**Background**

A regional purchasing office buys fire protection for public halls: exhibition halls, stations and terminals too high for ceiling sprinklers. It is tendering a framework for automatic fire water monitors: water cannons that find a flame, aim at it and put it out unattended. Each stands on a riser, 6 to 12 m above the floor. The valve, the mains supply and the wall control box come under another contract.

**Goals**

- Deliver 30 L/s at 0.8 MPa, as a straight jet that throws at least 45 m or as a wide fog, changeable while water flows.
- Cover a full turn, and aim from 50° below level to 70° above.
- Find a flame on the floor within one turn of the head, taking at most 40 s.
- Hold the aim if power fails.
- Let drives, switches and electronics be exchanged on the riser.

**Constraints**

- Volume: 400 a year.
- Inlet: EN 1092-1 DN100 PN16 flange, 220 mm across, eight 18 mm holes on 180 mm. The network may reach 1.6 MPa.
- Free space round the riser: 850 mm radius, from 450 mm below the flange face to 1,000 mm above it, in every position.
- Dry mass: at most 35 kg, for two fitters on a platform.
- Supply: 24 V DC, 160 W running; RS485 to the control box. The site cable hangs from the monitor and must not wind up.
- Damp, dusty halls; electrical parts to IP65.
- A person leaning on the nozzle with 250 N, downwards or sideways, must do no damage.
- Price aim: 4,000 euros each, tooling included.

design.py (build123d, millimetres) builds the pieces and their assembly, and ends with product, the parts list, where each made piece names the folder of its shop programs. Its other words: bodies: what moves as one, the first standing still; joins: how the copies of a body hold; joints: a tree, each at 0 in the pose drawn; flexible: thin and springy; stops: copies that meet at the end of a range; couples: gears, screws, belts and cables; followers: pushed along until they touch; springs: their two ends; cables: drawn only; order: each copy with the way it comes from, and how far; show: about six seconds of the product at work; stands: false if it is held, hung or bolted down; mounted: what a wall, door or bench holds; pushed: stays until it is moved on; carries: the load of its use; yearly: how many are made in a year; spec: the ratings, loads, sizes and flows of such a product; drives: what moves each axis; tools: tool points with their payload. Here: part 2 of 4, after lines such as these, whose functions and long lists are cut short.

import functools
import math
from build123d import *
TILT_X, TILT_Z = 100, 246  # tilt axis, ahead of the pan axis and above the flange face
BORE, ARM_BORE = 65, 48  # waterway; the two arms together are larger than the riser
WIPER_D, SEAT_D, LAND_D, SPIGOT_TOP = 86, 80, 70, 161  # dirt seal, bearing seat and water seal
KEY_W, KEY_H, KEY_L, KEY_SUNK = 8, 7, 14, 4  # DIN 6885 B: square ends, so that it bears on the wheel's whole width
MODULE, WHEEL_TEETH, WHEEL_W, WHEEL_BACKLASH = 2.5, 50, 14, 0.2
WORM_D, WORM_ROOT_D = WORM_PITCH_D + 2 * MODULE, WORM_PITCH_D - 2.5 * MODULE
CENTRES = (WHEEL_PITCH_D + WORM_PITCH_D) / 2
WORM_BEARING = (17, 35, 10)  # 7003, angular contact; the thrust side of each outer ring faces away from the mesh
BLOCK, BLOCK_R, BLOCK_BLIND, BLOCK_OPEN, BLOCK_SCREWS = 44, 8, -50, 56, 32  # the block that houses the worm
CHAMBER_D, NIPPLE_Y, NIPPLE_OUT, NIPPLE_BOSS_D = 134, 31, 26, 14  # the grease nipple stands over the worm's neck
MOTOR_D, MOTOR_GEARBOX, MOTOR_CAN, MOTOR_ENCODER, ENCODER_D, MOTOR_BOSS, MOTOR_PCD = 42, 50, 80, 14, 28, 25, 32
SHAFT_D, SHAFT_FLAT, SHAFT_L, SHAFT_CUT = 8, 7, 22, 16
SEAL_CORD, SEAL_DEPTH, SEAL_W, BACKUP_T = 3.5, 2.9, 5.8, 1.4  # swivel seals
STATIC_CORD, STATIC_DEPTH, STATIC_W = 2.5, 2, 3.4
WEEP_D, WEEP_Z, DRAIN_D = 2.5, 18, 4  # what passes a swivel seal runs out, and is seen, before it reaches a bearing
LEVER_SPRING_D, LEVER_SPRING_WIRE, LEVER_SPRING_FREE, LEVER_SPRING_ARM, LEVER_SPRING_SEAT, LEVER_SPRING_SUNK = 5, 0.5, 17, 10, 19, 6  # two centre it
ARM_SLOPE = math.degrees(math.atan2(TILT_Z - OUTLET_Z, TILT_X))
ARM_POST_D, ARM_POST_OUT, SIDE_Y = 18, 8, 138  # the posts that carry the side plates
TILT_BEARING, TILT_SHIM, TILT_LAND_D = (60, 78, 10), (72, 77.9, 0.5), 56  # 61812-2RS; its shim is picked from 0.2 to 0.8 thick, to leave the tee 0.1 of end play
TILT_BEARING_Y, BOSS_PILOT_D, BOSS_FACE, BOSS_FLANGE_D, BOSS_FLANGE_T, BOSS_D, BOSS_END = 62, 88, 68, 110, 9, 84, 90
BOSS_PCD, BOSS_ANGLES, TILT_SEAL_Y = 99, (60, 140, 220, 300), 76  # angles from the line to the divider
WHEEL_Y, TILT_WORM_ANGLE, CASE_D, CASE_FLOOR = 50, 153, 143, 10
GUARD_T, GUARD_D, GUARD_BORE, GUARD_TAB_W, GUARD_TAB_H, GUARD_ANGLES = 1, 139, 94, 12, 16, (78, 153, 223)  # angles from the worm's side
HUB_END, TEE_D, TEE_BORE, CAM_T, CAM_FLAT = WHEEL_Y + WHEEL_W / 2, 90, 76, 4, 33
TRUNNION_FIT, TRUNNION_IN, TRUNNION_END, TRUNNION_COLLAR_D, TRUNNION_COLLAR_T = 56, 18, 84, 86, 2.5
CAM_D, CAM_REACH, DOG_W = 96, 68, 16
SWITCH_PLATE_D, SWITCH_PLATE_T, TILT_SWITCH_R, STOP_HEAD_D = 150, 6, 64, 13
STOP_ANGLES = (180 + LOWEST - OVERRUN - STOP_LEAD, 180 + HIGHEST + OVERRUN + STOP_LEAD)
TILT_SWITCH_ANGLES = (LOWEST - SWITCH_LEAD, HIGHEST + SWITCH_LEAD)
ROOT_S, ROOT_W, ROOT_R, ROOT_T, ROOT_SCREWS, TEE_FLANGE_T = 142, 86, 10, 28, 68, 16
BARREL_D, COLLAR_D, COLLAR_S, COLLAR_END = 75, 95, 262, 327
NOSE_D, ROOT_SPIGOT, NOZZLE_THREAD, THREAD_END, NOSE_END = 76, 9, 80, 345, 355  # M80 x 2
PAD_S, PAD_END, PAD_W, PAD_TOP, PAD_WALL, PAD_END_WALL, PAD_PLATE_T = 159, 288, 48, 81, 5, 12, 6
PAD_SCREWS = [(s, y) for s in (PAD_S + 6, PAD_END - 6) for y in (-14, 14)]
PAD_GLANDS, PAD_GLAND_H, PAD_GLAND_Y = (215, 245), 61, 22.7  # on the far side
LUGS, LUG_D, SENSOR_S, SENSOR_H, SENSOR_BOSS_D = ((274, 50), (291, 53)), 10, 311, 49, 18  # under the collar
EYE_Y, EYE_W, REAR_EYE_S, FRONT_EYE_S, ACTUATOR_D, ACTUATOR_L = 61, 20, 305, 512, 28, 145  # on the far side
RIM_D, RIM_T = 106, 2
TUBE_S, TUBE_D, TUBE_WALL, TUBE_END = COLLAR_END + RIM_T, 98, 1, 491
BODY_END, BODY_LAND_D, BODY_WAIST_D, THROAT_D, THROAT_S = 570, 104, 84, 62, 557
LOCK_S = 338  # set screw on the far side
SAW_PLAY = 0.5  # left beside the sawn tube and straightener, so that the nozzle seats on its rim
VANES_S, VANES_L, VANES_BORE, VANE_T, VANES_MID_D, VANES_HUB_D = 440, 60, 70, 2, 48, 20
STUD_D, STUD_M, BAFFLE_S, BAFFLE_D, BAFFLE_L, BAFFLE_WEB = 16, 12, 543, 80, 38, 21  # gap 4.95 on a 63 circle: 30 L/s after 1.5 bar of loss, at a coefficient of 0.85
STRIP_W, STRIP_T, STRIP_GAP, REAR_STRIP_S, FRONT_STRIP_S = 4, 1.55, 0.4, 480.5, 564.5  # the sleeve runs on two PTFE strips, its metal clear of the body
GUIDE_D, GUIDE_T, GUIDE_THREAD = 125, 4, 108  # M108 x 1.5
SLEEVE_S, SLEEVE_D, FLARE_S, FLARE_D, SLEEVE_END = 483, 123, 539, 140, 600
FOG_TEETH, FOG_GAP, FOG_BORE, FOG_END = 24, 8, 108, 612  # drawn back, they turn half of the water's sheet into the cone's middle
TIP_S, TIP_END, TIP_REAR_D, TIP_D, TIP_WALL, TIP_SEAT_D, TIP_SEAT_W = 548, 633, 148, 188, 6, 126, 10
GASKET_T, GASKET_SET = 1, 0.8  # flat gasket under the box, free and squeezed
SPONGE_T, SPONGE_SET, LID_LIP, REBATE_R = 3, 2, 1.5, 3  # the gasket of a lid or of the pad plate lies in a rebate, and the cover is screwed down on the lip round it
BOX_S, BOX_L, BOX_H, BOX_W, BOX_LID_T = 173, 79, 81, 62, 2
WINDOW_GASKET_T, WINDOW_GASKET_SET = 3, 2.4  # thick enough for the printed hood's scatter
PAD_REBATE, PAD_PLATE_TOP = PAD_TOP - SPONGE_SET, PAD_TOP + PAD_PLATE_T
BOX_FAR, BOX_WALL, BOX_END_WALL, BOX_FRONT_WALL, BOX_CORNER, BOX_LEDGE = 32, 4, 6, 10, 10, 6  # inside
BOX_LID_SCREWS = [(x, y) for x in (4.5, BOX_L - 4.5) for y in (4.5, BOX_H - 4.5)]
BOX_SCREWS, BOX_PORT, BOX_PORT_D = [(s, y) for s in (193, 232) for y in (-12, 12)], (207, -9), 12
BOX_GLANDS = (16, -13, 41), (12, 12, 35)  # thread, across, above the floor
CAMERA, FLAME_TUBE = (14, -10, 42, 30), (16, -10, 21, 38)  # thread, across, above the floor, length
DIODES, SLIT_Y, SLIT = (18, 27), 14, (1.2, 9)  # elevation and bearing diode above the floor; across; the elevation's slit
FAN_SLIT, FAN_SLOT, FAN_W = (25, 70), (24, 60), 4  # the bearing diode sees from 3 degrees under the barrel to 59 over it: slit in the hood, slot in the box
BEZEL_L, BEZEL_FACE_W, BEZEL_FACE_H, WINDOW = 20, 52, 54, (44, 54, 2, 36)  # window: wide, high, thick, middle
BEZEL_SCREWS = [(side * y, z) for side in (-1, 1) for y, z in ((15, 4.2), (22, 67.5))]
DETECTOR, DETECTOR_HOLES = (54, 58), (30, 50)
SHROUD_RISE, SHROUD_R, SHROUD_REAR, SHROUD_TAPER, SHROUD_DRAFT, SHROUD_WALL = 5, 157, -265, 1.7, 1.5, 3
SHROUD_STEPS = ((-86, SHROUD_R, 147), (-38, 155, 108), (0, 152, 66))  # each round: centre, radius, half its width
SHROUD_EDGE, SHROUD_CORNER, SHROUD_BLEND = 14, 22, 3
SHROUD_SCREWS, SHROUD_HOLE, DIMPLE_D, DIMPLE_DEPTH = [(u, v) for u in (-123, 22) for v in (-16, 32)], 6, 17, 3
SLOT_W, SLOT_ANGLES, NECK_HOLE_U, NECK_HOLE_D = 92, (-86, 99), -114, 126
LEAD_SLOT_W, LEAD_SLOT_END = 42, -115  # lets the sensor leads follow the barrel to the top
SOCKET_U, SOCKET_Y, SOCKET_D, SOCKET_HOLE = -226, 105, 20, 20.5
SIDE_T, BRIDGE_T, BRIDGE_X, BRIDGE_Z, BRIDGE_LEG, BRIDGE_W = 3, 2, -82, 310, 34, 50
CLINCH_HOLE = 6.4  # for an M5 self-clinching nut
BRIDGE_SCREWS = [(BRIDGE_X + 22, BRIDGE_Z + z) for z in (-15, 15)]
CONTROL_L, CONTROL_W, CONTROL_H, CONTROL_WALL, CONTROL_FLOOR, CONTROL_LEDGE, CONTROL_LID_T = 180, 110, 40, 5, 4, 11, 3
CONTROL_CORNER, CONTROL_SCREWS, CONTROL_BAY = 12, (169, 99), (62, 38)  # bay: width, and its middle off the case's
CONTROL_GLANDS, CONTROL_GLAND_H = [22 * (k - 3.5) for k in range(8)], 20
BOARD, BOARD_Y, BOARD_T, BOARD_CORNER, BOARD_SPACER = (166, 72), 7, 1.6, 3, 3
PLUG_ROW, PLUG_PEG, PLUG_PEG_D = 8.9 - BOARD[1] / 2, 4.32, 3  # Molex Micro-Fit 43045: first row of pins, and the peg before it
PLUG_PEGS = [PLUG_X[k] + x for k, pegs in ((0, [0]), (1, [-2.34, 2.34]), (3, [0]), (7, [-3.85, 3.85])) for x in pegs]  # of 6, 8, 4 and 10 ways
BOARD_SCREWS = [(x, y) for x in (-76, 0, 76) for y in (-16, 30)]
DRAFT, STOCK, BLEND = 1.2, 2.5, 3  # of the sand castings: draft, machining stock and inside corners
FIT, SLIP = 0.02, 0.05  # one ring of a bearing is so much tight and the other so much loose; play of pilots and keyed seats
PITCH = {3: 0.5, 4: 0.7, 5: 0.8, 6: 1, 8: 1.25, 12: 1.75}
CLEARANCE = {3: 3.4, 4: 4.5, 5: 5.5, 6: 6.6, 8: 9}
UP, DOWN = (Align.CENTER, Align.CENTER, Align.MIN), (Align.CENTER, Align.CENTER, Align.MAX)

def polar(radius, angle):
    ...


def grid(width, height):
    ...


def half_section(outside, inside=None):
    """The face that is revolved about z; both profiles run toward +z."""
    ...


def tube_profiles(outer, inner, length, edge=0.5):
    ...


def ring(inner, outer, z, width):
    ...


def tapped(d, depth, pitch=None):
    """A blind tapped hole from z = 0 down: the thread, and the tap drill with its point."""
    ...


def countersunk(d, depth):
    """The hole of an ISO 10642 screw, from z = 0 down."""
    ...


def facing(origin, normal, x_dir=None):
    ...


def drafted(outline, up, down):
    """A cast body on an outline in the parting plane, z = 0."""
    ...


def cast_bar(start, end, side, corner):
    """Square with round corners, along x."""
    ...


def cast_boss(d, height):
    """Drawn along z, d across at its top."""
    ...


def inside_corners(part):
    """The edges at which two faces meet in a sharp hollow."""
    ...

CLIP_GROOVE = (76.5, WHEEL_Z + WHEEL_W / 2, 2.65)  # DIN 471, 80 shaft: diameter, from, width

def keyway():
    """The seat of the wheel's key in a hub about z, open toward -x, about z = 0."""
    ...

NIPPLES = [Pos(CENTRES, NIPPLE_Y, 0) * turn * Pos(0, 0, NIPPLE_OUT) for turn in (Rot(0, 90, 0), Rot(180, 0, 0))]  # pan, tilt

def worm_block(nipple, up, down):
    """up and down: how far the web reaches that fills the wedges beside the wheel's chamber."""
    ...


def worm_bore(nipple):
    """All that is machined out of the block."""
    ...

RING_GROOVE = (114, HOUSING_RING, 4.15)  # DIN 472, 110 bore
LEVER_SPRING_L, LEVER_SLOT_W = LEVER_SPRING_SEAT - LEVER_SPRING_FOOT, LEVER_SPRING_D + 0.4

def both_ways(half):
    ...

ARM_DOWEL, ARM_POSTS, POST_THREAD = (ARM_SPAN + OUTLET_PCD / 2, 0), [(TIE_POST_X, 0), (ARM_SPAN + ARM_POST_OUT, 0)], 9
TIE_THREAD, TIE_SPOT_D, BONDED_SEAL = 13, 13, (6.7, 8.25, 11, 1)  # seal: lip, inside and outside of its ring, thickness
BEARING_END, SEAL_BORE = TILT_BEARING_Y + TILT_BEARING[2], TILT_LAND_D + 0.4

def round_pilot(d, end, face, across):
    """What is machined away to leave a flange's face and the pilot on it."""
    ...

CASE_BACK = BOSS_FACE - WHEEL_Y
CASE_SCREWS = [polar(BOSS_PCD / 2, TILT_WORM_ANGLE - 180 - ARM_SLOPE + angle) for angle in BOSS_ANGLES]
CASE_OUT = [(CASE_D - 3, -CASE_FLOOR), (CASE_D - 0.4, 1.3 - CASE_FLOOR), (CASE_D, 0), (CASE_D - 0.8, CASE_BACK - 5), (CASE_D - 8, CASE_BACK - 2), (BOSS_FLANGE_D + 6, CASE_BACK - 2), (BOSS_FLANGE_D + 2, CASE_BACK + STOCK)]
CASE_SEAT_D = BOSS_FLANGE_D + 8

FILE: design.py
TILT_DRAIN = facing(polar(CASE_D / 2, TILT_WORM_ANGLE + 90), polar(1, TILT_WORM_ANGLE + 90))  # at its lowest point
GUARD_TAPS = [facing(polar(CASE_D / 2, angle), polar(1, angle)) for angle in GUARD_ANGLES]
CASE_IN = [(CHAMBER_D, -BLOCK), (CHAMBER_D, CASE_FLOOR), (BOSS_PILOT_D, CASE_FLOOR), (BOSS_PILOT_D, CASE_BACK - 0.5), (BOSS_PILOT_D + 1, CASE_BACK),
           (CASE_SEAT_D, CASE_BACK), (CASE_SEAT_D, BLOCK)]


def tilt_case_casting():
    with BuildPart() as casting:
        revolve(half_section(CASE_OUT), Axis.Z)
        add(worm_block(NIPPLES[1], CASE_BACK - 2, CASE_FLOOR))
    return casting.part


def make_tilt_case():
    with BuildPart() as case:
        add(tilt_case_casting())
        revolve(half_section(CASE_IN), Axis.Z, mode=Mode.SUBTRACT)
        add(worm_bore(NIPPLES[1]), mode=Mode.SUBTRACT)
        with Locations(*CASE_SCREWS):
            Hole(2.5)
        for places, d in ((GUARD_TAPS, 3), ([TILT_DRAIN], DRAIN_D)):
            with Locations(*places):
                Cylinder(d / 2, CASE_D - CHAMBER_D + 2, mode=Mode.SUBTRACT)
    return case.part


GUARD_BEND, GUARD_SLOT = CASE_D / 2 - GUARD_T, (CLEARANCE[3] + 1.6, CLEARANCE[3])


def guard_outline(tab_end):
    """It lies on the case's rim, and reaches into the block as far as the worm allows."""
    with BuildSketch() as outline:
        for d, flat in ((GUARD_D, CENTRES - BLOCK / 2 - 1.5), (CHAMBER_D - 1.6, CENTRES - WORM_D / 2 + 1.8)):
            with BuildSketch():
                Circle(d / 2)
                with Locations((flat, 0)):
                    Rectangle(d, d, align=(Align.MIN, Align.CENTER), mode=Mode.SUBTRACT)
        with Locations(*[Rot(0, 0, angle) for angle in GUARD_ANGLES]):
            Rectangle(tab_end, GUARD_TAB_W, align=(Align.MIN, Align.CENTER))
        Circle(GUARD_BORE / 2, mode=Mode.SUBTRACT)
    return outline.sketch


def make_wheel_guard():
    """Closes the tilt case: grease stays in, and fingers in the barrel's slot stay out of the mesh."""
    root, inner, outer = CHAMBER_D / 2, CASE_D / 2, CASE_D / 2 + GUARD_T
    with BuildPart() as tab:
        with BuildSketch(Plane.XZ) as section:
            Polygon((root, 0), (outer, 0), (outer, GUARD_TAB_H), (inner, GUARD_TAB_H), (inner, GUARD_T), (root, GUARD_T), align=None)
            fillet(section.vertices().sort_by_distance((inner, GUARD_T))[0], GUARD_T)
            fillet(section.vertices().sort_by_distance((outer, 0))[0], 2 * GUARD_T)
        extrude(amount=GUARD_TAB_W / 2, both=True)
        with BuildSketch(Plane.YZ):
            with Locations((0, GUARD_T + CASE_FLOOR)):
                SlotOverall(*GUARD_SLOT, rotation=90)
        extrude(amount=CASE_D, mode=Mode.SUBTRACT)
    with BuildPart() as guard:
        extrude(guard_outline(GUARD_BEND), GUARD_T)
        with Locations(*[Rot(0, 0, angle) for angle in GUARD_ANGLES]):
            add(tab.part)
    return guard.part


WHEEL_SHOULDER, CAM_SHOULDER = HUB_END - WHEEL_W, HUB_END - CAM_T - 0.3  # the trunnion seats on the hub, whatever the cam's sheet measures
TEE_OUT = [(TRUNNION_FIT - 10, -HUB_END - STOCK - 1), (SEAT_D + 5, -HUB_END - STOCK), (TEE_D, -HUB_END), (TEE_D, WHEEL_SHOULDER + 2), (SEAT_D + 5, WHEEL_SHOULDER + 5),
           (SEAT_D + 5, HUB_END + STOCK), (TRUNNION_FIT - 10, HUB_END + STOCK + 1)]
TEE_SEATS = [(-HUB_END, -CAM_SHOULDER), (HUB_END, WHEEL_SHOULDER)]  # end and shoulder: for the cam, for the wheel
TEE_CHAMBER = [(TEE_BORE, 24), (TRUNNION_FIT - 5, 38)]
TEE_IN = both_ways([(TRUNNION_FIT, HUB_END - 0.5), (TRUNNION_FIT + 1, HUB_END)])
ALONG_X, ALONG_Y = Rot(0, 90, 0), Rot(-90, 0, 0)  # turn a shape about z on to that axis
TEE_LEG = [(BARREL_D - 1, 0), (BARREL_D - 1, ROOT_S)]
TEE_LEG_IN = [(BORE, 0), (BORE, ROOT_S - ROOT_SPIGOT - 0.5), (NOSE_D, ROOT_S - ROOT_SPIGOT - 0.5), (NOSE_D, ROOT_S - 1), (NOSE_D + 2, ROOT_S)]


def tee_casting():
    with BuildPart() as casting:
        revolve(ALONG_Y * half_section(TEE_OUT), Axis.Y)
        revolve(ALONG_X * half_section(TEE_LEG), Axis.X)
        add(cast_bar(ROOT_S - TEE_FLANGE_T, ROOT_S + STOCK + 0.5, ROOT_W, ROOT_R))
        fillet(inside_corners(casting.part), BLEND)
    return casting.part


def make_tee():
    with BuildPart() as tee:
        add(tee_casting())
        split(bisect_by=Plane.YZ.offset(ROOT_S), keep=Keep.BOTTOM)
        for end, shoulder in TEE_SEATS:
            with Locations(facing((0, end + math.copysign(10, end), 0), (0, -end, 0))):
                add(round_pilot(SEAT_D - SLIP, 10, 10 + abs(end - shoulder), TEE_D + 2), mode=Mode.SUBTRACT)
        with Locations(*[ALONG_X * Pos(x, y, ROOT_S) for x, y in grid(ROOT_SCREWS, ROOT_SCREWS)]):
            Cylinder(4, TEE_FLANGE_T, align=DOWN, mode=Mode.SUBTRACT)
        for bore in (both_ways(TEE_CHAMBER), TEE_IN):
            revolve(ALONG_Y * half_section(bore), Axis.Y, mode=Mode.SUBTRACT)
        revolve(ALONG_X * half_section(TEE_LEG_IN), Axis.X, mode=Mode.SUBTRACT)
        with Locations(Pos(0, WHEEL_Y, 0) * ALONG_Y):
            add(keyway(), mode=Mode.SUBTRACT)
        with Locations(*[(side * (CAM_FLAT + 10), -CAM_SHOULDER, 0) for side in (-1, 1)]):  # two flats drive the cam
            Box(20, HUB_END - CAM_SHOULDER, SEAT_D, align=(Align.CENTER, Align.MAX, Align.CENTER), mode=Mode.SUBTRACT)
    return tee.part


TRUNNION_L, TRUNNION_SEAT = TRUNNION_END - HUB_END, TILT_BEARING_Y - HUB_END
TRUNNION_PRESS, TRUNNION_GROOVE = TRUNNION_FIT + 0.08, (TRUNNION_FIT - 2 * STATIC_DEPTH, 4 - TRUNNION_IN, STATIC_W)
TRUNNION_OUT = [(TRUNNION_FIT - 1, -TRUNNION_IN), (TRUNNION_PRESS, 1.5 - TRUNNION_IN), (TRUNNION_PRESS, 0), (TRUNNION_COLLAR_D, 0), (TRUNNION_COLLAR_D, TRUNNION_COLLAR_T, 0.5),
                (65, TRUNNION_COLLAR_T), (65, TRUNNION_SEAT), (TILT_BEARING[0] + FIT, TRUNNION_SEAT), (TILT_BEARING[0] + FIT, BEARING_END - HUB_END, 0.5),
                (TILT_LAND_D, BEARING_END - HUB_END), (TILT_LAND_D, TRUNNION_L - 2), (TILT_LAND_D - 1.5, TRUNNION_L)]  # the bearing passes the seal's land with 2 to spare
TRUNNION_BORE = [(ARM_BORE + 3, -TRUNNION_IN), (ARM_BORE, 4 - TRUNNION_IN), (ARM_BORE, TRUNNION_L - 1), (ARM_BORE + 2, TRUNNION_L)]


def make_trunnion():
    with BuildPart() as trunnion:
        revolve(half_section(TRUNNION_OUT, TRUNNION_BORE), Axis.Z)
        add(ring(TRUNNION_GROOVE[0], SEAT_D, *TRUNNION_GROOVE[1:]), mode=Mode.SUBTRACT)
    return trunnion.part


def make_limit_cam():
    """One dog passes the limit switches, the other meets the stop bolts."""
    with BuildPart() as cam:
        with BuildSketch() as flat:
            Circle(CAM_D / 2)
            Rectangle(2 * CAM_REACH, DOG_W)
            fillet(flat.vertices().filter_by(lambda v: abs(v.Y) > 1), 2)
            with BuildSketch(mode=Mode.SUBTRACT):
                Circle(SEAT_D / 2 + 0.15)
                Rectangle(2 * (CAM_FLAT + 0.15), CAM_D, mode=Mode.INTERSECT)
        extrude(amount=CAM_T)
    return cam.part


PLATE_SCREWS = [polar(BOSS_PCD / 2, 180 + ARM_SLOPE + angle) for angle in BOSS_ANGLES]
STOPS, TILT_SWITCHES = ([polar(TILT_SWITCH_R, angle) for angle in angles] for angles in (STOP_ANGLES, TILT_SWITCH_ANGLES))


def make_switch_plate():
    with BuildPart() as plate:
        with BuildSketch():
            Circle(SWITCH_PLATE_D / 2)
            Circle(BOSS_PILOT_D / 2 + 0.15, mode=Mode.SUBTRACT)
        extrude(amount=SWITCH_PLATE_T)
        with Locations(*PLATE_SCREWS):
            Hole(2.5)
        with Locations(*STOPS, *TILT_SWITCHES):
            Hole(4)
    return plate.part


# ---- Barrel, in the tee's frame: x along the barrel from the tilt axis, z up

ROOT_END = ROOT_S + ROOT_T
BARREL_OUT = [(BORE - 4, ROOT_S - ROOT_SPIGOT - STOCK - 0.5), (NOSE_D + 5, ROOT_S - ROOT_SPIGOT - STOCK), (NOSE_D + 5, ROOT_S), (BARREL_D, ROOT_S + 2), (BARREL_D, COLLAR_S - 2),
              (COLLAR_D - 5, COLLAR_S + 1), (COLLAR_D, COLLAR_S + 4), (COLLAR_D, COLLAR_END + STOCK), (NOZZLE_THREAD + 5, COLLAR_END + STOCK + 8), (NOZZLE_THREAD + 5, THREAD_END),
              (NOSE_D + 5, NOSE_END + STOCK), (BORE - 4, NOSE_END + STOCK + 0.5)]
ROOT_TURNED = [(NOSE_D - 2.1, ROOT_S - ROOT_SPIGOT), (NOSE_D - 0.1, ROOT_S - ROOT_SPIGOT + 1), (NOSE_D - 0.1, ROOT_S)]
NOSE_TURNED = [(NOZZLE_THREAD, COLLAR_END), (NOZZLE_THREAD, THREAD_END - 1.5), (NOZZLE_THREAD - 3, THREAD_END), (NOSE_D - 0.1, THREAD_END), (NOSE_D - 0.1, NOSE_END - 1), (NOSE_D - 2.1, NOSE_END)]
BARREL_GROOVES = [(NOSE_D - 2 * STATIC_DEPTH, ROOT_S - 6, STATIC_W), (NOSE_D - 2 * STATIC_DEPTH, NOSE_END - 6, STATIC_W), (NOZZLE_THREAD - 3, TUBE_S, 4)]
PAD_THREAD, EYE_THREAD, EYE_BOSS_D, GLAND_SPOT_D = 9, 10, 22, 20


def pad_outline(end_wall=0, wall=0, corner=4):
    with BuildSketch() as outline:
        with Locations(((PAD_S + PAD_END) / 2, 0)):
            RectangleRounded(PAD_END - PAD_S - 2 * end_wall, PAD_W - 2 * wall, corner)
    return outline.sketch


def barrel_casting():
    """Parted at z = 0."""
    spread = PAD_TOP * math.tan(math.radians(DRAFT))
    with BuildPart() as well:  # the junction room in the pad
        extrude(Pos(0, 0, 20) * pad_outline(PAD_END_WALL + 2, PAD_WALL + 2, 4), PAD_TOP, taper=-2)
        revolve(ALONG_X * half_section([(BARREL_D + 2, ROOT_S), (BARREL_D + 2, COLLAR_END)]), Axis.X, mode=Mode.SUBTRACT)
    with BuildPart() as casting:
        revolve(ALONG_X * half_section(BARREL_OUT), Axis.X)
        add(cast_bar(ROOT_S - STOCK - 0.5, ROOT_END + 0.5, ROOT_W, ROOT_R))
        add(drafted(pad_outline(-spread, -spread, 4 + spread), PAD_TOP + STOCK, 0))
        fillet(inside_corners(casting.part).filter_by_position(Axis.X, ROOT_S, COLLAR_END), BLEND)
        for s, height in (*LUGS, (SENSOR_S, SENSOR_H + STOCK)):
            with Locations(Location((s, 0, 0), (180, 0, 0))):
                add(cast_boss(LUG_D if s < SENSOR_S else SENSOR_BOSS_D, height))
        revolve(Pos(REAR_EYE_S, 0, 0) * ALONG_Y * half_section([(EYE_BOSS_D, 0), (EYE_BOSS_D, EYE_Y + STOCK), (0, EYE_Y + STOCK + 0.5)]), Axis((REAR_EYE_S, 0, 0), (0, 1, 0)))
        add(well.part, mode=Mode.SUBTRACT)
        fillet(inside_corners(casting.part).filter_by_position(Axis.X, ROOT_S, COLLAR_END), BLEND / 2)
    return casting.part


def make_barrel():
    across = 3 * PAD_TOP
    with BuildPart() as barrel:
        add(barrel_casting())
        revolve(ALONG_X * half_section([*ROOT_TURNED, (across, ROOT_S), (across, COLLAR_END), *NOSE_TURNED]), Axis.X, mode=Mode.INTERSECT)
        split(bisect_by=Plane.XY.offset(PAD_TOP), keep=Keep.BOTTOM)
        split(bisect_by=Plane.XZ.offset(-EYE_Y), keep=Keep.TOP)
        with Locations(*[ALONG_X * Pos(x, y, ROOT_S) for x, y in grid(ROOT_SCREWS, ROOT_SCREWS)]):
            Cylinder(CLEARANCE[8] / 2, ROOT_T + 2, align=UP, mode=Mode.SUBTRACT)
        with Locations(facing((REAR_EYE_S, EYE_Y, 0), (0, 1, 0))):
            add(tapped(6, EYE_THREAD), mode=Mode.SUBTRACT)
        revolve(ALONG_X * half_section([(BORE, 0), (BORE, NOSE_END)]), Axis.X, mode=Mode.SUBTRACT)
        for root, s, width in BARREL_GROOVES:
            add(ALONG_X * ring(root, NOZZLE_THREAD + 2, s, width), mode=Mode.SUBTRACT)
        extrude(Pos(0, 0, PAD_REBATE) * pad_outline(LID_LIP, LID_LIP, REBATE_R), SPONGE_SET, mode=Mode.SUBTRACT)
        with Locations(*[(s, y, PAD_REBATE) for s, y in PAD_SCREWS]):
            add(tapped(4, PAD_THREAD), mode=Mode.SUBTRACT)
        with Locations(*[facing((s, PAD_GLAND_Y, PAD_GLAND_H), (0, 1, 0)) for s in PAD_GLANDS]):
            Cylinder(6, PAD_WALL + 3, align=DOWN, mode=Mode.SUBTRACT)
            Cylinder(GLAND_SPOT_D / 2, 3, align=UP, mode=Mode.SUBTRACT)
        with Locations((SENSOR_S, 0, 0)):  # M8 x 1 port of the pressure sensor
            Cylinder(4, SENSOR_H, align=DOWN, mode=Mode.SUBTRACT)
            with Locations((0, 0, -SENSOR_H)):
                Cylinder(SENSOR_BOSS_D / 2 + 2, 2 * STOCK, align=DOWN, mode=Mode.SUBTRACT)
    return barrel.part


def make_pad_gasket():
    with BuildPart() as gasket:
        extrude(pad_outline(LID_LIP + 0.1, LID_LIP + 0.1, REBATE_R), SPONGE_T)
        extrude(pad_outline(PAD_END_WALL, PAD_WALL, 5), SPONGE_T, mode=Mode.SUBTRACT)
        with Locations(*PAD_SCREWS):
            Hole(CLEARANCE[4] / 2)
    return gasket.part


def make_pad_plate():
    with BuildPart() as plate:
        extrude(pad_outline(), PAD_PLATE_T)
        with Locations(*[(s, y, PAD_PLATE_T) for s, y in PAD_SCREWS]):
            add(countersunk(4, PAD_PLATE_T), mode=Mode.SUBTRACT)
        with Locations(*BOX_SCREWS):
            Hole(CLEARANCE[4] / 2)
        with Locations(BOX_PORT):
            Hole(BOX_PORT_D / 2)
    return plate.part


def make_foot_gasket():
    # Between the plate and the sensor box, round the screws and the leads' way
    (rear, _), (front, side) = BOX_SCREWS[0], BOX_SCREWS[-1]
    with BuildPart() as gasket:
        with BuildSketch():
            with Locations(((rear + front) / 2, 0)):
                RectangleRounded(front - rear + 12, 2 * side + 18, 4)
                RectangleRounded(front - rear - 12, 2 * side + 8, 3, mode=Mode.SUBTRACT)
        extrude(amount=GASKET_T)
        with Locations(*BOX_SCREWS):
            Hole(CLEARANCE[4] / 2)
    return gasket.part


# ---- Sensor box: x along the barrel, y up, z from its far wall toward the lid

BOX_MIDDLE, BOX_ROOM = (BOX_L / 2, BOX_H / 2), (BOX_L - BOX_END_WALL - BOX_FRONT_WALL, BOX_H - 2 * BOX_END_WALL)
ROOM_MIDDLE, BOX_BAY = (BOX_END_WALL + BOX_ROOM[0] / 2, BOX_H / 2), (BOX_ROOM[0], DETECTOR_HOLES[1] - 10)
DETECTOR_AT = (BOX_L - BOX_FRONT_WALL - 4 - DETECTOR[0] / 2, BOX_H / 2)
DETECTOR_SCREWS = [(DETECTOR_AT[0] + x, DETECTOR_AT[1] + y) for x, y in grid(*DETECTOR_HOLES)]
BEZEL_TAPS, BEZEL_THREAD, SMALL_THREAD = [(BOX_L, z, BOX_FAR - y) for y, z in BEZEL_SCREWS], 6.5, 7
BOX_SHELF, BOX_REBATE = BOX_WALL + BOX_LEDGE + 1, BOX_W - SPONGE_SET


def box_outline(inset=0):
    with BuildSketch() as outline:
        with Locations(BOX_MIDDLE):
            RectangleRounded(BOX_L - 2 * inset, BOX_H - 2 * inset, REBATE_R if inset else 2)
    return outline.sketch


def make_sensor_box():
    with BuildPart() as box:
        extrude(box_outline(), BOX_W)
        extrude(Pos(0, 0, BOX_REBATE) * box_outline(LID_LIP), SPONGE_SET, mode=Mode.SUBTRACT)
        for size, floor in ((BOX_ROOM, BOX_SHELF), (BOX_BAY, BOX_WALL)):
            with BuildSketch(Plane.XY.offset(floor)):
                with Locations(ROOM_MIDDLE):
                    RectangleRounded(*size, BOX_CORNER)
            extrude(amount=BOX_W, mode=Mode.SUBTRACT)
        with Locations(*[(x, y, BOX_REBATE) for x, y in BOX_LID_SCREWS], *[(x, y, BOX_SHELF) for x, y in DETECTOR_SCREWS]):
            add(tapped(3, SMALL_THREAD), mode=Mode.SUBTRACT)
        for d, _, at, way, wall in box_ports():
            with Locations(facing(at, way)):
                Cylinder(d / 2, wall + 3, align=DOWN, mode=Mode.SUBTRACT)
        with BuildSketch(Plane.YZ.offset(BOX_L)):
            with Locations((sum(FAN_SLOT) / 2, BOX_FAR - SLIT_Y)):
                SlotOverall(FAN_SLOT[1] - FAN_SLOT[0], FAN_W)
        extrude(amount=-BOX_FRONT_WALL, mode=Mode.SUBTRACT)
        with Locations(*[facing(at, (1, 0, 0)) for at in BEZEL_TAPS]):
            add(tapped(3, BEZEL_THREAD), mode=Mode.SUBTRACT)
    return box.part


def box_ports():
    """Holes through the box's rear wall, front wall and floor: diameter, pitch if it is tapped, mouth, outward, wall."""
    rear = [(d, 1.5, (0, z, BOX_FAR - y), (-1, 0, 0), BOX_END_WALL) for d, y, z in BOX_GLANDS]
    front = [(1, *CAMERA[:3]), (1, *FLAME_TUBE[:3]), (None, 7, SLIT_Y, DIODES[0])]
    floor = [(None, BOX_PORT_D, *BOX_PORT), *[(PITCH[4], 4, s, y) for s, y in BOX_SCREWS]]
    return [*rear, *[(d, pitch, (BOX_L, z, BOX_FAR - y), (1, 0, 0), BOX_FRONT_WALL) for pitch, d, y, z in front],
            *[(d, pitch, (s - BOX_S, 0, BOX_FAR - y), (0, -1, 0), BOX_END_WALL) for pitch, d, s, y in floor]]


def make_box_lid():
    with BuildPart() as lid:
        extrude(box_outline(), BOX_LID_T)
        with Locations(*BOX_LID_SCREWS):
            Hole(CLEARANCE[3] / 2)
    return lid.part


def make_box_gasket():
    with BuildPart() as gasket:
        with BuildSketch():
            add(box_outline(LID_LIP + 0.1))
            with Locations(ROOM_MIDDLE):
                RectangleRounded(*BOX_ROOM, BOX_CORNER, mode=Mode.SUBTRACT)
        extrude(amount=SPONGE_T)
        with Locations(*BOX_LID_SCREWS):
            Hole(CLEARANCE[3] / 2)
    return gasket.part


BEZEL_W, BEZEL_SEAT, BEZEL_WALL = 2 * BOX_FAR, 6.5, 2


def bezel_form(wall, start, end):
    with BuildPart() as form:
        for z in (start, end):
            width, height = (back + (face - back) * z / BEZEL_L for back, face in ((BEZEL_W, BEZEL_FACE_W), (BOX_H, BEZEL_FACE_H)))
            with BuildSketch(Plane.XY.offset(z)):
                with Locations((0, wall)):
                    RectangleRounded(width - 2 * wall, height - 3 * wall, 2, align=(Align.CENTER, Align.MIN))
        loft()
    return form.part


def make_bezel():
    """The hood over the window: x across, y up, z forward. The tall slit finds the bearing, the level one then the elevation."""
    glass, upright = WINDOW[2] + WINDOW_GASKET_SET, (Align.CENTER, Align.MIN, Align.MIN)
    with BuildPart() as hollow:
        add(bezel_form(BEZEL_WALL, BEZEL_SEAT + 0.5, BEZEL_L - BEZEL_WALL))
        with Locations(*BEZEL_SCREWS):
            Box(SLIT[1] + 3, SLIT[1] + 3, BEZEL_L, align=UP, mode=Mode.SUBTRACT)
        with Locations((SLIT_Y - (SLIT[1] + 3) / 2, 0)):  # solid round the slits, to keep stray light from the diodes
            Box(BEZEL_W, BOX_H, BEZEL_L, align=Align.MIN, mode=Mode.SUBTRACT)
    with BuildPart() as fan:
        add(bezel_form(BEZEL_WALL, glass, BEZEL_L - BEZEL_WALL))
        with Locations((SLIT_Y, FAN_SLIT[0], glass)):
            Box(FAN_W, FAN_SLIT[1] - FAN_SLIT[0], BEZEL_L, align=upright, mode=Mode.INTERSECT)
            Box(SLIT[0], FAN_SLIT[1] - FAN_SLIT[0], BEZEL_L, align=upright)
    with BuildPart() as bezel:
        add(bezel_form(0, 0, BEZEL_L))
        add(hollow.part, mode=Mode.SUBTRACT)
        with Locations((0, WINDOW[3])):
            Box(WINDOW[0] + 0.6, WINDOW[1] + 0.6, glass, align=UP, mode=Mode.SUBTRACT)
        for d, x, y, _ in (CAMERA, FLAME_TUBE):
            with Locations((x, y)):
                Cone(6, 9.5, BEZEL_L, align=UP, mode=Mode.SUBTRACT)
        add(fan.part, mode=Mode.SUBTRACT)
        with Locations((SLIT_Y, DIODES[0])):
            Box(SLIT[1], SLIT[0], BEZEL_L, align=UP, mode=Mode.SUBTRACT)
            Box(SLIT[1], SLIT[1], BEZEL_L - BEZEL_WALL, align=UP, mode=Mode.SUBTRACT)
        with Locations(*[(x, y, BEZEL_SEAT) for x, y in BEZEL_SCREWS]):
            Cylinder(3.1, BEZEL_L, align=UP, mode=Mode.SUBTRACT)
            Cylinder(CLEARANCE[3] / 2, BEZEL_SEAT, align=DOWN, mode=Mode.SUBTRACT)
    return bezel.part


def make_window_gasket():
    with BuildPart() as gasket:
        with BuildSketch():
            RectangleRounded(*WINDOW[:2], 1)
            RectangleRounded(WINDOW[0] - 6, WINDOW[1] - 6, 2, mode=Mode.SUBTRACT)
        extrude(amount=WINDOW_GASKET_T)
    return gasket.part


def make_board(size, holes):
    with BuildPart() as board:
        with BuildSketch():
            RectangleRounded(*size, BOARD_CORNER)
            with Locations(*holes):
                Circle(1.6, mode=Mode.SUBTRACT)
        extrude(amount=BOARD_T)
    return board.part


def make_detector_board():
    return make_board(DETECTOR, grid(*DETECTOR_HOLES))


# ---- Nozzle, about z, which counts along the barrel from the tilt axis


def make_rim():
    with BuildPart() as rim:
        with BuildSketch():
            Circle(RIM_D / 2)
            Circle(NOZZLE_THREAD / 2 + 0.15, mode=Mode.SUBTRACT)
        extrude(amount=RIM_T)
    return rim.part


TUBE_L = TUBE_END - TUBE_S - SAW_PLAY


def make_polished_tube():
    with BuildPart() as tube:
        with BuildSketch():
            Circle(TUBE_D / 2)
            Circle(TUBE_D / 2 - TUBE_WALL, mode=Mode.SUBTRACT)
        extrude(amount=TUBE_L)
        with Locations(facing((0, TUBE_D / 2, LOCK_S - TUBE_S), (0, 1, 0))):
            Cylinder(CLEARANCE[6] / 2, 4, align=DOWN, mode=Mode.SUBTRACT)
    return tube.part


TUBE_SEAT_D, VANES_END, BODY_D = TUBE_D - 2 * TUBE_WALL - 0.3, VANES_S + VANES_L, BODY_LAND_D - 2 * STRIP_GAP
BODY_OUT = [(TUBE_SEAT_D - 2, TUBE_S), (TUBE_SEAT_D, TUBE_S + 1), (TUBE_SEAT_D, NOSE_END + 5), (BODY_WAIST_D, NOSE_END + 19), (BODY_WAIST_D, TUBE_END - 26), (TUBE_SEAT_D, TUBE_END - 16),
            (TUBE_SEAT_D, TUBE_END), (BODY_D, TUBE_END, 0.5), (BODY_D, TUBE_END + 9), (BODY_WAIST_D, TUBE_END + 19), (BODY_WAIST_D, BODY_END - 42),
            (BODY_D, BODY_END - 18), (BODY_D, BODY_END - 0.5), (BODY_D - 1, BODY_END)]
BODY_IN = [(NOZZLE_THREAD + 1, TUBE_S), (NOZZLE_THREAD, TUBE_S + 0.5), (NOZZLE_THREAD, THREAD_END + 2), (NOSE_D + 2, THREAD_END + 2), (NOSE_D, THREAD_END + 3.5), (NOSE_D, VANES_END), (VANES_BORE, VANES_END),
           (THROAT_D, BAFFLE_S), (THROAT_D, THROAT_S, 3), (THROAT_D + 2 * (BODY_END - THROAT_S), BODY_END)]
BODY_GROOVE, BODY_RELIEF = (BODY_LAND_D - 4.4, BODY_END - 14, STATIC_W), (NOZZLE_THREAD + 0.6, THREAD_END - 2, 4)  # a sliding ring is squeezed only 12%
FRONT_STRIP, REAR_STRIP = (BODY_LAND_D - 2 * STRIP_T - 0.1, FRONT_STRIP_S, STRIP_W + 0.2), (TUBE_D + 2 * STRIP_T + 0.1, REAR_STRIP_S, STRIP_W + 0.2)  # their grooves


def make_nozzle_body():
    with BuildPart() as body:
        revolve(half_section(BODY_OUT, BODY_IN), Axis.Z)
        for root, s, width in (BODY_GROOVE, FRONT_STRIP):
            add(ring(root, GUIDE_D, s, width), mode=Mode.SUBTRACT)
        add(ring(BORE, *BODY_RELIEF), mode=Mode.SUBTRACT)
        with Locations(facing((0, TUBE_D / 2, LOCK_S), (0, 1, 0))):
            Cylinder(3, 12, align=DOWN, mode=Mode.SUBTRACT)
    return body.part


VANE_SPACER = tube_profiles(NOSE_D - 0.1, VANES_BORE, VANES_S - NOSE_END - SAW_PLAY)
STUD_IN = 20


def straightener_section():
    """Three concentric tubes, with six fins in each gap between them, staggered."""
    with BuildSketch() as section:
        for outer, inner in ((NOSE_D - 0.2, VANES_BORE), (VANES_MID_D, VANES_MID_D - 2 * VANE_T), (VANES_HUB_D, STUD_M - 1.8)):
            Circle(outer / 2)
            Circle(inner / 2, mode=Mode.SUBTRACT)
        for outer, inner, phase in ((VANES_BORE, VANES_MID_D, 30), (VANES_MID_D - 2 * VANE_T, VANES_HUB_D, 0)):
            with PolarLocations((outer + inner) / 4, 6, phase):
                Rectangle((outer - inner) / 2 + VANE_T, VANE_T)
    return section.sketch


def make_straightener():
    with BuildPart() as vanes:
        extrude(straightener_section(), VANES_L)
        with Locations((0, 0, VANES_L)):
            Cylinder(STUD_M / 2, STUD_IN + 3, align=DOWN, mode=Mode.SUBTRACT)
    return vanes.part


STUD_END, STUD_THREAD_S = BAFFLE_S + BAFFLE_L + 1, BAFFLE_S + BAFFLE_WEB - 4
STUD_OUT = [(STUD_M - 2.4, VANES_END - STUD_IN), (STUD_M, VANES_END - STUD_IN + 1.2), (STUD_M, VANES_END), (STUD_D, VANES_END), (STUD_D, BAFFLE_S), (STUD_M, BAFFLE_S), (STUD_M, STUD_END - 1.2), (STUD_M - 2.4, STUD_END)]
STUD_RELIEFS, TOMMY = [(9.4, VANES_END - 3, 3), (9.4, STUD_THREAD_S, 3)], (5, VANES_END + 12)


def make_stud():
    with BuildPart() as stud:
        revolve(half_section(STUD_OUT), Axis.Z)
        for root, z, width in STUD_RELIEFS:
            add(ring(root, STUD_D + 1, z, width), mode=Mode.SUBTRACT)
        with Locations(facing((0, 0, TOMMY[1]), (1, 0, 0))):  # for a tommy bar
            Cylinder(TOMMY[0] / 2, STUD_D + 1, mode=Mode.SUBTRACT)
    return stud.part


BAFFLE_OUT = [(STUD_D + 4, 0), (BAFFLE_D, (BAFFLE_D - STUD_D - 4) / 2), (BAFFLE_D, BAFFLE_L - 1), (BAFFLE_D - 2, BAFFLE_L)]
BAFFLE_IN = [(STUD_M + 1.1, 0), (STUD_M + 0.1, 0.5), (STUD_M + 0.1, BAFFLE_WEB), (40, BAFFLE_WEB), (68, BAFFLE_L - 3), (68, BAFFLE_L)]


def make_baffle():
    with BuildPart() as baffle:
        revolve(half_section(BAFFLE_OUT, BAFFLE_IN), Axis.Z)
    return baffle.part


GUIDE_S = SLEEVE_S - GUIDE_T
GUIDE_OUT = [(GUIDE_D - 2, GUIDE_S), (GUIDE_D, GUIDE_S + 1), (GUIDE_D, SLEEVE_S, 0.5), (GUIDE_THREAD, SLEEVE_S), (GUIDE_THREAD, TUBE_END - 1), (GUIDE_THREAD - 2, TUBE_END)]
GUIDE_IN = [(d, z + GUIDE_S) for d, z in tube_profiles(GUIDE_D, TUBE_D + 2 * STRIP_GAP, TUBE_END - GUIDE_S)[1]]
GUIDE_RELIEF = (GUIDE_THREAD - 2.4, SLEEVE_S, 2.5)


def make_guide_ring():
    with BuildPart() as guide:
        revolve(half_section(GUIDE_OUT, GUIDE_IN), Axis.Z)
        add(ring(GUIDE_RELIEF[0], GUIDE_THREAD + 1, *GUIDE_RELIEF[1:]), mode=Mode.SUBTRACT)
        add(ring(BORE, *REAR_STRIP), mode=Mode.SUBTRACT)
    return guide.part


BEAD_D, BEAD_S = TIP_SEAT_D + 5, TIP_S + TIP_SEAT_W
SLEEVE_OUT = [(SLEEVE_D - 1, SLEEVE_S), (SLEEVE_D, SLEEVE_S + 0.5), (SLEEVE_D, FLARE_S), (FLARE_D, FLARE_S + 5), (FLARE_D, TIP_S), (BEAD_D, TIP_S), (BEAD_D, BEAD_S + 2),
              (BODY_LAND_D + 12, BEAD_S + 16), (BODY_LAND_D + 12, FOG_END - 1), (BODY_LAND_D + 10, FOG_END)]
SLEEVE_IN = [(GUIDE_THREAD + 1, SLEEVE_S), (GUIDE_THREAD, SLEEVE_S + 0.5), (GUIDE_THREAD, TUBE_END + 3), (BODY_LAND_D + 1.4, TUBE_END + 3), (BODY_LAND_D, TUBE_END + 6),
             (BODY_LAND_D, SLEEVE_END - 3), (FOG_BORE, SLEEVE_END), (FOG_BORE, FOG_END)]

SLEEVE_RELIEF, EYE_FLAT_W = (GUIDE_THREAD + 0.6, TUBE_END, 3), 20


def make_sleeve():
    with BuildPart() as sleeve:
        revolve(half_section(SLEEVE_OUT, SLEEVE_IN), Axis.Z)
        add(ring(TIP_SEAT_D, FLARE_D + 2, TIP_S, TIP_SEAT_W), mode=Mode.SUBTRACT)
        add(ring(BORE, *SLEEVE_RELIEF), mode=Mode.SUBTRACT)
        with BuildSketch(Plane.XY.offset(SLEEVE_END)):
            with PolarLocations(FOG_BORE / 2, FOG_TEETH):
                Rectangle(2 * FOG_GAP, FOG_GAP)
        extrude(amount=FOG_END - SLEEVE_END, mode=Mode.SUBTRACT)
        with Locations(facing((0, EYE_Y, FRONT_EYE_S), (0, 1, 0))):
            Cylinder(EYE_FLAT_W / 2, 2, align=UP, mode=Mode.SUBTRACT)
            Cylinder(3, 12, align=DOWN, mode=Mode.SUBTRACT)
    return sleeve.part


TIP_L = TIP_END - TIP_S


def make_tip():
    inner_rear = TIP_REAR_D + (TIP_D - TIP_REAR_D) * TIP_SEAT_W / TIP_L - 2 * TIP_WALL
    with BuildPart() as tip:
        with BuildSketch(Plane.XZ) as section:
            Polygon((TIP_SEAT_D / 2 - 0.2, 0), (TIP_REAR_D / 2, 0), (TIP_D / 2, TIP_L), (TIP_D / 2 - TIP_WALL, TIP_L), (inner_rear / 2, TIP_SEAT_W), (TIP_SEAT_D / 2 - 0.2, TIP_SEAT_W), align=None)
            fillet(section.vertices().group_by(Axis.Y)[0].sort_by(Axis.X)[-1], 5)
            fillet(section.vertices().group_by(Axis.Y)[-1], 2.5)
            fillet(section.vertices().sort_by_distance((inner_rear / 2, TIP_SEAT_W))[0], 2)
        revolve(axis=Axis.Z)
    return tip.part


# ---- Shroud: x forward, y up, z outward from the seam


def shroud_outline(wall):
    centre, radius, slope = SHROUD_STEPS[0][0], SHROUD_R - wall, math.tan(math.radians(SHROUD_TAPER))
    x, y = polar(radius, 90 + SHROUD_TAPER)
    rear = SHROUD_REAR + wall
    high = y - (centre + x - rear) * slope
    with BuildSketch() as outline:
        with BuildLine():
            ThreePointArc((centre + x, -y), (centre + radius, 0), (centre + x, y))
            Polyline((centre + x, y), (rear, high), (rear, -high), (centre + x, -y))
        make_face()
        fillet(outline.vertices().group_by(Axis.X)[0], SHROUD_CORNER - wall)
    return outline.sketch


@functools.cache
def shroud_form(wall=0):
    """All that the outside of a half encloses; with a wall, the room in it."""
    slope = math.tan(math.radians(SHROUD_DRAFT))
    with BuildPart() as form:
        extrude(shroud_outline(wall), SHROUD_STEPS[0][2] - wall, taper=SHROUD_DRAFT)
        fillet(form.edges().group_by(Axis.Z)[-1], SHROUD_EDGE - wall)
        for centre, radius, width in SHROUD_STEPS[1:]:
            with BuildPart() as step:
                with Locations(Location((centre, 0, 0), (0, 0, 180))):
                    Cone(radius - wall, radius - wall - slope * (width - wall), width - wall, align=UP)
                fillet(step.edges().group_by(Axis.Z)[-1], SHROUD_EDGE - wall)
        fillet(inside_corners(form.part), SHROUD_BLEND + 0.7 * wall)
        with BuildPart(mode=Mode.PRIVATE) as dimple:
            Cone(DIMPLE_D / 2 + 0.65 * wall, DIMPLE_D / 2 + 0.65 * wall + 5, 8, align=UP)
            fillet(dimple.edges().group_by(Axis.Z)[0], SHROUD_BLEND / 2 + wall)
        with Locations(*[(u, v, SHROUD_STEPS[0][2] - DIMPLE_DEPTH - wall) for u, v in SHROUD_SCREWS]):
            add(dimple.part, mode=Mode.SUBTRACT)
    return form.part


def socket_seat():
    """On the outside of the floor, pointing out."""
    taper, draft = math.radians(SHROUD_TAPER), math.radians(SHROUD_DRAFT)
    out = Vector(-math.sin(taper) * math.cos(draft), -math.cos(taper) * math.cos(draft), math.sin(draft))
    low = (SHROUD_R - SOCKET_Y * math.tan(draft) + (SOCKET_U - SHROUD_STEPS[0][0]) * math.sin(taper)) / math.cos(taper)
    return facing((SOCKET_U, -low, SOCKET_Y), out)


@functools.cache
def shroud_shell():
    with BuildPart() as shell:
        add(shroud_form())
        add(shroud_form(SHROUD_WALL), mode=Mode.SUBTRACT)
        with BuildSketch():  # the barrel's slot
            Polygon((0, 0), *[polar(2 * SHROUD_R, angle) for angle in (SLOT_ANGLES[0], -10, 45, SLOT_ANGLES[1])], align=None)
        extrude(amount=SLOT_W / 2, mode=Mode.SUBTRACT)
        with Locations((LEAD_SLOT_END, SHROUD_R, 0)):
            Box(-LEAD_SLOT_END, SHROUD_R / 2, LEAD_SLOT_W, align=(Align.MIN, Align.CENTER, Align.CENTER), mode=Mode.SUBTRACT)
        with Locations(facing((NECK_HOLE_U, -SHROUD_R, 0), (0, 1, 0))):
            Cylinder(NECK_HOLE_D / 2, 40, mode=Mode.SUBTRACT)
        with Locations(*SHROUD_SCREWS):
            Hole(SHROUD_HOLE / 2)
    return shell.part


def make_near_shroud():
    with BuildPart() as half:
        add(shroud_shell())
        with Locations(socket_seat()):
            Cylinder(SOCKET_HOLE / 2, 10, mode=Mode.SUBTRACT)
    return half.part


def make_far_shroud():
    with BuildPart() as half:
        mirror(shroud_shell(), Plane.XZ)
    return half.part


# ---- Side plates, bridge and controller


def in_side_view(u, v, angle):
    """A point of a frame at the tilt axis that rises by angle, as (x, z)."""
    turned = Vector(u, v).rotate(Axis.Z, angle)
    return TILT_X + turned.X, TILT_Z + turned.Y


SIDE_SHROUD = [in_side_view(u, v, SHROUD_RISE) for u, v in SHROUD_SCREWS]
SIDE_POSTS = [in_side_view(-x, 0, ARM_SLOPE) for x, _ in ARM_POSTS]
SIDE_OUTLINE, SIDE_WINDOW = [(-20, 170), (6, 170), (136, 222), (132, 293), (-50, 338), (-73, 338), (-73, 280)], [(0, 203), (92, 236), (92, 280), (-8, 304)]


def make_side_plate():
    with BuildPart() as plate:
        with BuildSketch() as flat:
            Polygon(*SIDE_OUTLINE, align=None)
            Polygon(*SIDE_WINDOW, align=None, mode=Mode.SUBTRACT)
            fillet(flat.vertices(), 8)
        extrude(amount=SIDE_T)
        with Locations(*SIDE_POSTS, *BRIDGE_SCREWS):
            Hole(CLEARANCE[5] / 2)
        with Locations(*SIDE_SHROUD):
            Hole(CLINCH_HOLE / 2)
    return plate.part


BRIDGE_WINDOW = (140, 70)


def bridge_web(length):
    with BuildSketch() as web:
        RectangleRounded(CONTROL_L + 6, CONTROL_W + 6, 6)
        Rectangle(length, BRIDGE_W)
        fillet(web.vertices().filter_by(lambda v: abs(abs(v.X) - CONTROL_L / 2 - 3) < 0.1 and abs(v.Y) < BRIDGE_W / 2 + 0.1), 8)
        RectangleRounded(*BRIDGE_WINDOW, 10, mode=Mode.SUBTRACT)
        with GridLocations(*CONTROL_SCREWS, 2, 2):
            Circle(CLEARANCE[5] / 2, mode=Mode.SUBTRACT)
    return web.sketch


def make_bridge():
    """Ties the side plates and carries the controller: x across, y up, z forward."""
    with BuildPart() as bridge:
        with BuildSketch(Plane.XZ) as section:
            Rectangle(2 * SIDE_Y, BRIDGE_LEG, align=(Align.CENTER, Align.MIN))
            fillet(section.vertices().group_by(Axis.Y)[0], 2 * BRIDGE_T)
            with Locations((0, BRIDGE_T)):
                RectangleRounded(2 * (SIDE_Y - BRIDGE_T), 2 * BRIDGE_LEG, BRIDGE_T, align=(Align.CENTER, Align.MIN), mode=Mode.SUBTRACT)
        extrude(amount=CONTROL_W, both=True)
        extrude(bridge_web(2 * SIDE_Y + 2), BRIDGE_LEG, mode=Mode.INTERSECT)
        with BuildSketch(Plane.YZ):
            with Locations(*[(z - BRIDGE_Z, x - BRIDGE_X) for x, z in BRIDGE_SCREWS]):
                Circle(CLINCH_HOLE / 2)
        extrude(amount=SIDE_Y, both=True, mode=Mode.SUBTRACT)
    return bridge.part


CONTROL_ROOM = (CONTROL_L - 2 * CONTROL_WALL, CONTROL_W - 2 * CONTROL_WALL)
CONTROL_THREAD, CONTROL_REBATE = 10, CONTROL_H - SPONGE_SET
THERMAL_PAD, THERMAL_PAD_AT = (56, 14, BOARD_SPACER + 0.5), (-46, 9)  # under the three drivers, on a land that takes their heat
LAND_EDGES = [THERMAL_PAD_AT[1] + side * (THERMAL_PAD[1] / 2 + 1) for side in (-1, 1)]
CONTROL_BAYS = [((side * CONTROL_BAY[1], (low + high) / 2), high - low) for side, low, high in (
    (1, -CONTROL_ROOM[1] / 2, CONTROL_ROOM[1] / 2), (-1, -CONTROL_ROOM[1] / 2, LAND_EDGES[0]), (-1, LAND_EDGES[1], CONTROL_ROOM[1] / 2))]  # middle and height


def control_outline(inset=0, hollow=False):
    with BuildSketch() as outline:
        RectangleRounded(CONTROL_L - 2 * inset, CONTROL_W - 2 * inset, 5 - inset)
        if hollow:
            RectangleRounded(*CONTROL_ROOM, CONTROL_CORNER, mode=Mode.SUBTRACT)
    return outline.sketch


def make_control_case():
    with BuildPart() as case:
        extrude(control_outline(), CONTROL_LEDGE)
        extrude(control_outline(hollow=True), CONTROL_H)
        extrude(Pos(0, 0, CONTROL_REBATE) * control_outline(LID_LIP), SPONGE_SET, mode=Mode.SUBTRACT)
        with BuildSketch(Plane.XY.offset(CONTROL_FLOOR)):
            for middle, height in CONTROL_BAYS:
                with Locations(middle):
                    RectangleRounded(CONTROL_BAY[0], height, CONTROL_CORNER)
        extrude(amount=CONTROL_H, mode=Mode.SUBTRACT)
        with Locations(*[(x, y, CONTROL_REBATE) for x, y in grid(*CONTROL_SCREWS)]):
            add(tapped(4, CONTROL_THREAD - 1), mode=Mode.SUBTRACT)
        with Locations(*[facing((x, y, 0), (0, 0, -1)) for x, y in grid(*CONTROL_SCREWS)]):
            add(tapped(5, CONTROL_THREAD + 1), mode=Mode.SUBTRACT)
        with Locations(*[(x, y + BOARD_Y, CONTROL_LEDGE) for x, y in BOARD_SCREWS]):
            add(tapped(3, SMALL_THREAD), mode=Mode.SUBTRACT)
        with Locations(*[facing((x, -CONTROL_W / 2, CONTROL_GLAND_H), (0, -1, 0)) for x in CONTROL_GLANDS]):
            Cylinder(6, CONTROL_WALL + CONTROL_CORNER, align=DOWN, mode=Mode.SUBTRACT)
    return case.part


def make_control_lid(thickness=CONTROL_LID_T, inset=0, hollow=False):
    with BuildPart() as lid:
        extrude(control_outline(inset, hollow), thickness)
        with GridLocations(*CONTROL_SCREWS, 2, 2):
            Hole(CLEARANCE[4] / 2)
    return lid.part


def make_control_gasket():
    """Closed-cell sponge: at 0.12 N a mm of edge the lid bows 0.15, so the middle of a side keeps 28% of squeeze."""
    return make_control_lid(SPONGE_T, LID_LIP + 0.1, hollow=True)


def make_control_board():
    with BuildPart() as board:
        add(make_board(BOARD, BOARD_SCREWS))
        with Locations(*[(x, PLUG_ROW - PLUG_PEG) for x in PLUG_PEGS]):
            Hole(PLUG_PEG_D / 2)
    return board.part


# ---- Bought parts


def hexagon(flats, z, height):
    with BuildPart() as prism:
        with BuildSketch(Plane.XY.offset(z)):
            RegularPolygon(flats / 2, 6, major_radius=False)
        extrude(amount=height)
    return prism.part


def shank(d, length):
    return [(0.78 * d, -length), (d, min(0.6, 0.12 * d) - length), (d, 0)]


@functools.cache
def make_screw(profile, key, depth):
    with BuildPart() as screw:
        revolve(half_section(list(profile)), Axis.Z)
        add(hexagon(key, profile[-1][1] - depth, depth), mode=Mode.SUBTRACT)
    return screw.part


KEY_SIZE = {3: 2.5, 4: 3, 5: 4, 6: 5, 8: 6}


def make_cap_screw(d, length):
    head = {3: 5.5, 4: 7, 5: 8.5, 6: 10, 8: 13}[d]
    return make_screw((*shank(d, length), (head, 0), (head, 0.9 * d), (0.9 * head, d)), KEY_SIZE[d], 0.55 * d)


def make_button_screw(d, length):
    return make_screw((*shank(d, length), (1.9 * d, 0), (1.9 * d, 0.08 * d), (1.72 * d, 0.22 * d), (1.3 * d, 0.42 * d), (0.76 * d, 0.55 * d)), 0.6 * d, 0.3 * d)


def make_countersunk_screw(d, length):
    return make_screw((*shank(d, length)[:2], (d, -0.62 * d), (2.24 * d, 0)), 0.62 * d, 0.44 * d)


def make_set_screw(d, length):
    return make_screw(tuple(shank(d, length)), d / 2, 0.5 * d)


def make_shoulder_screw():
    return make_screw((*shank(6, 11), (7.98, 0), (7.98, EYE_W), (13, EYE_W), (13, EYE_W + 5), (12, EYE_W + 5.5)), 4, 3)


def make_nut(d, flats, height, insert=0):
    with BuildPart() as nut:
        add(hexagon(flats, 0, height))
        if insert:
            Cylinder(0.46 * flats, height + insert, align=UP)
        Hole(d / 2)
    return nut.part


def make_plain_ring(inner, outer, width):
    return ring(inner, outer, 0, width)


def make_split_ring(inner, outer, width, gap):
    with BuildPart() as band:
        add(ring(inner, outer, 0, width))
        Box(outer, gap, width, align=(Align.MIN, Align.CENTER, Align.MIN), mode=Mode.SUBTRACT)
    return band.part


def make_backup_ring(shaft):
    return make_split_ring(shaft + 0.05, shaft + 2 * SEAL_DEPTH, BACKUP_T, 0.6)


def make_guide_strip(inner):
    return make_split_ring(inner, inner + 2 * STRIP_T, STRIP_W, 3)


def make_bonded_seal_lip():
    lip, web, _, thickness = BONDED_SEAL
    crest = (2 * lip + web) / 3
    with BuildPart() as seal:
        with BuildSketch(Plane.XZ):
            Polygon((lip / 2, 0.3), (crest / 2, -0.15), (web / 2, 0), (web / 2, thickness), (crest / 2, thickness + 0.15), (lip / 2, thickness - 0.3), align=None)
        revolve(axis=Axis.Z)
    return seal.part


def make_lever_spring():
    return ring(LEVER_SPRING_D - 2 * LEVER_SPRING_WIRE, LEVER_SPRING_D, 0, LEVER_SPRING_L)


def make_o_ring(bore, cord):
    with BuildPart() as seal:
        Torus((bore + cord) / 2, cord / 2)
    return seal.part


def make_clinch_nut():
    with BuildPart() as nut:
        revolve(half_section([(CLINCH_HOLE, -0.9), (CLINCH_HOLE, 0), (8.7, 0), (8.7, 2)], [(5, -0.9), (5, 2)]), Axis.Z)
    return nut.part


def make_dowel(d, length):
    with BuildPart() as dowel:
        Cylinder(d / 2, length, align=UP)
        chamfer(dowel.edges().filter_by(GeomType.CIRCLE), d / 10)
    return dowel.part


def make_key():
    with BuildPart() as key:
        with Locations((KEY_SUNK - SEAT_D / 2, 0, 0)):
            Box(KEY_H, KEY_W, KEY_L, align=(Align.MAX, Align.CENTER, Align.CENTER))
    return key.part


def make_shaft_circlip():
    inner = CLIP_GROOVE[0] / 2
    with BuildPart() as clip:
        with BuildSketch():
            with Locations((0, 1.5)):
                Circle(inner + 5.9)
            with Locations((-7.7, -inner - 2), (7.7, -inner - 2)):
                RectangleRounded(6, 11, 1)
                with Locations((0, -2)):
                    Circle(1.5, mode=Mode.SUBTRACT)
            Circle(inner, mode=Mode.SUBTRACT)
            Rectangle(9.4, SEAT_D, align=(Align.CENTER, Align.MAX), mode=Mode.SUBTRACT)
        extrude(amount=2.5)
    return clip.part


def make_bore_circlip():
    return make_split_ring(RING_GROOVE[0] - 13, RING_GROOVE[0], 4, 10)


def make_race(bearing, outer, ball):
    """One ring of a ball bearing, grooved for the balls; the outer one has its two seals."""
    bore, outside, width = bearing
    pitch = (bore + outside) / 2
    sizes = (pitch + 0.6 * ball, outside) if outer else (bore, pitch - 0.6 * ball)
    with BuildPart() as race:
        revolve(half_section(*tube_profiles(sizes[1], sizes[0], width, 0.35)), Axis.Z)
        with Locations((0, 0, width / 2)):
            Torus(pitch / 2, 0.52 * ball, mode=Mode.SUBTRACT)
        for z in (0.5, width - 1.2) if outer else ():
            add(ring(pitch - 0.6 * ball + 0.2, pitch + 0.7 * ball, z, 0.7))
    return race.part


def make_worm_race(outer):
    bore, outside, width = WORM_BEARING
    sizes = (outside, 23.4) if outer else (22.8, bore)
    with BuildPart() as race:
        revolve(half_section(*tube_profiles(*sizes, width, 0.35)), Axis.Z)
        with Locations((0, 0, width / 2)):
            Torus((bore + outside) / 4, 2.4 if outer else 2.45, mode=Mode.ADD if outer else Mode.SUBTRACT)
    return race.part


def make_balls(bearing, ball, count):
    pitch, middle = (bearing[0] + bearing[1]) / 2, bearing[2] / 2
    with BuildPart() as balls:
        add(ring(pitch - 0.35 * ball, pitch + 0.35 * ball, middle - 0.2 * ball, 0.8 * ball))  # the cage
        with Locations((0, 0, middle)):
            with PolarLocations(pitch / 2, count):
                Sphere(ball / 2)
    return balls.part


MOTOR_BACK = MOTOR_GEARBOX + MOTOR_CAN + MOTOR_ENCODER
MOTOR_BOOT = (8, 0, -MOTOR_BACK - 4.5)


def make_gearmotor():
    with BuildPart() as motor:
        revolve(half_section([(ENCODER_D, -MOTOR_BACK), (ENCODER_D, MOTOR_ENCODER - MOTOR_BACK), (MOTOR_D - 0.2, MOTOR_ENCODER - MOTOR_BACK, 1), (MOTOR_D - 0.2, -MOTOR_GEARBOX, 0.6),
                              (MOTOR_D - 2, -MOTOR_GEARBOX), (MOTOR_D, 1 - MOTOR_GEARBOX), (MOTOR_D, 0, 0.4), (MOTOR_BOSS, 0), (MOTOR_BOSS, 2.5)]), Axis.Z)
        with Locations(MOTOR_BOOT):  # the lead is moulded in
            Cone(3.5, 5, 5, align=UP)
        with PolarLocations(MOTOR_PCD / 2, 4, 45):
            Cylinder(2, 16, mode=Mode.SUBTRACT)
        Cylinder(SHAFT_D / 2 + 0.05, 16, mode=Mode.SUBTRACT)
    return motor.part


def make_gearmotor_shaft():
    with BuildPart() as shaft:
        revolve(half_section([(SHAFT_D - 0.02, -8), (SHAFT_D - 0.02, SHAFT_L - 0.4), (SHAFT_D - 0.8, SHAFT_L)]), Axis.Z)
        with Locations((SHAFT_FLAT - SHAFT_D / 2, 0, SHAFT_L)):
            Box(SHAFT_D, SHAFT_D, SHAFT_CUT, align=(Align.MIN, Align.CENTER, Align.MAX), mode=Mode.SUBTRACT)
    return shaft.part
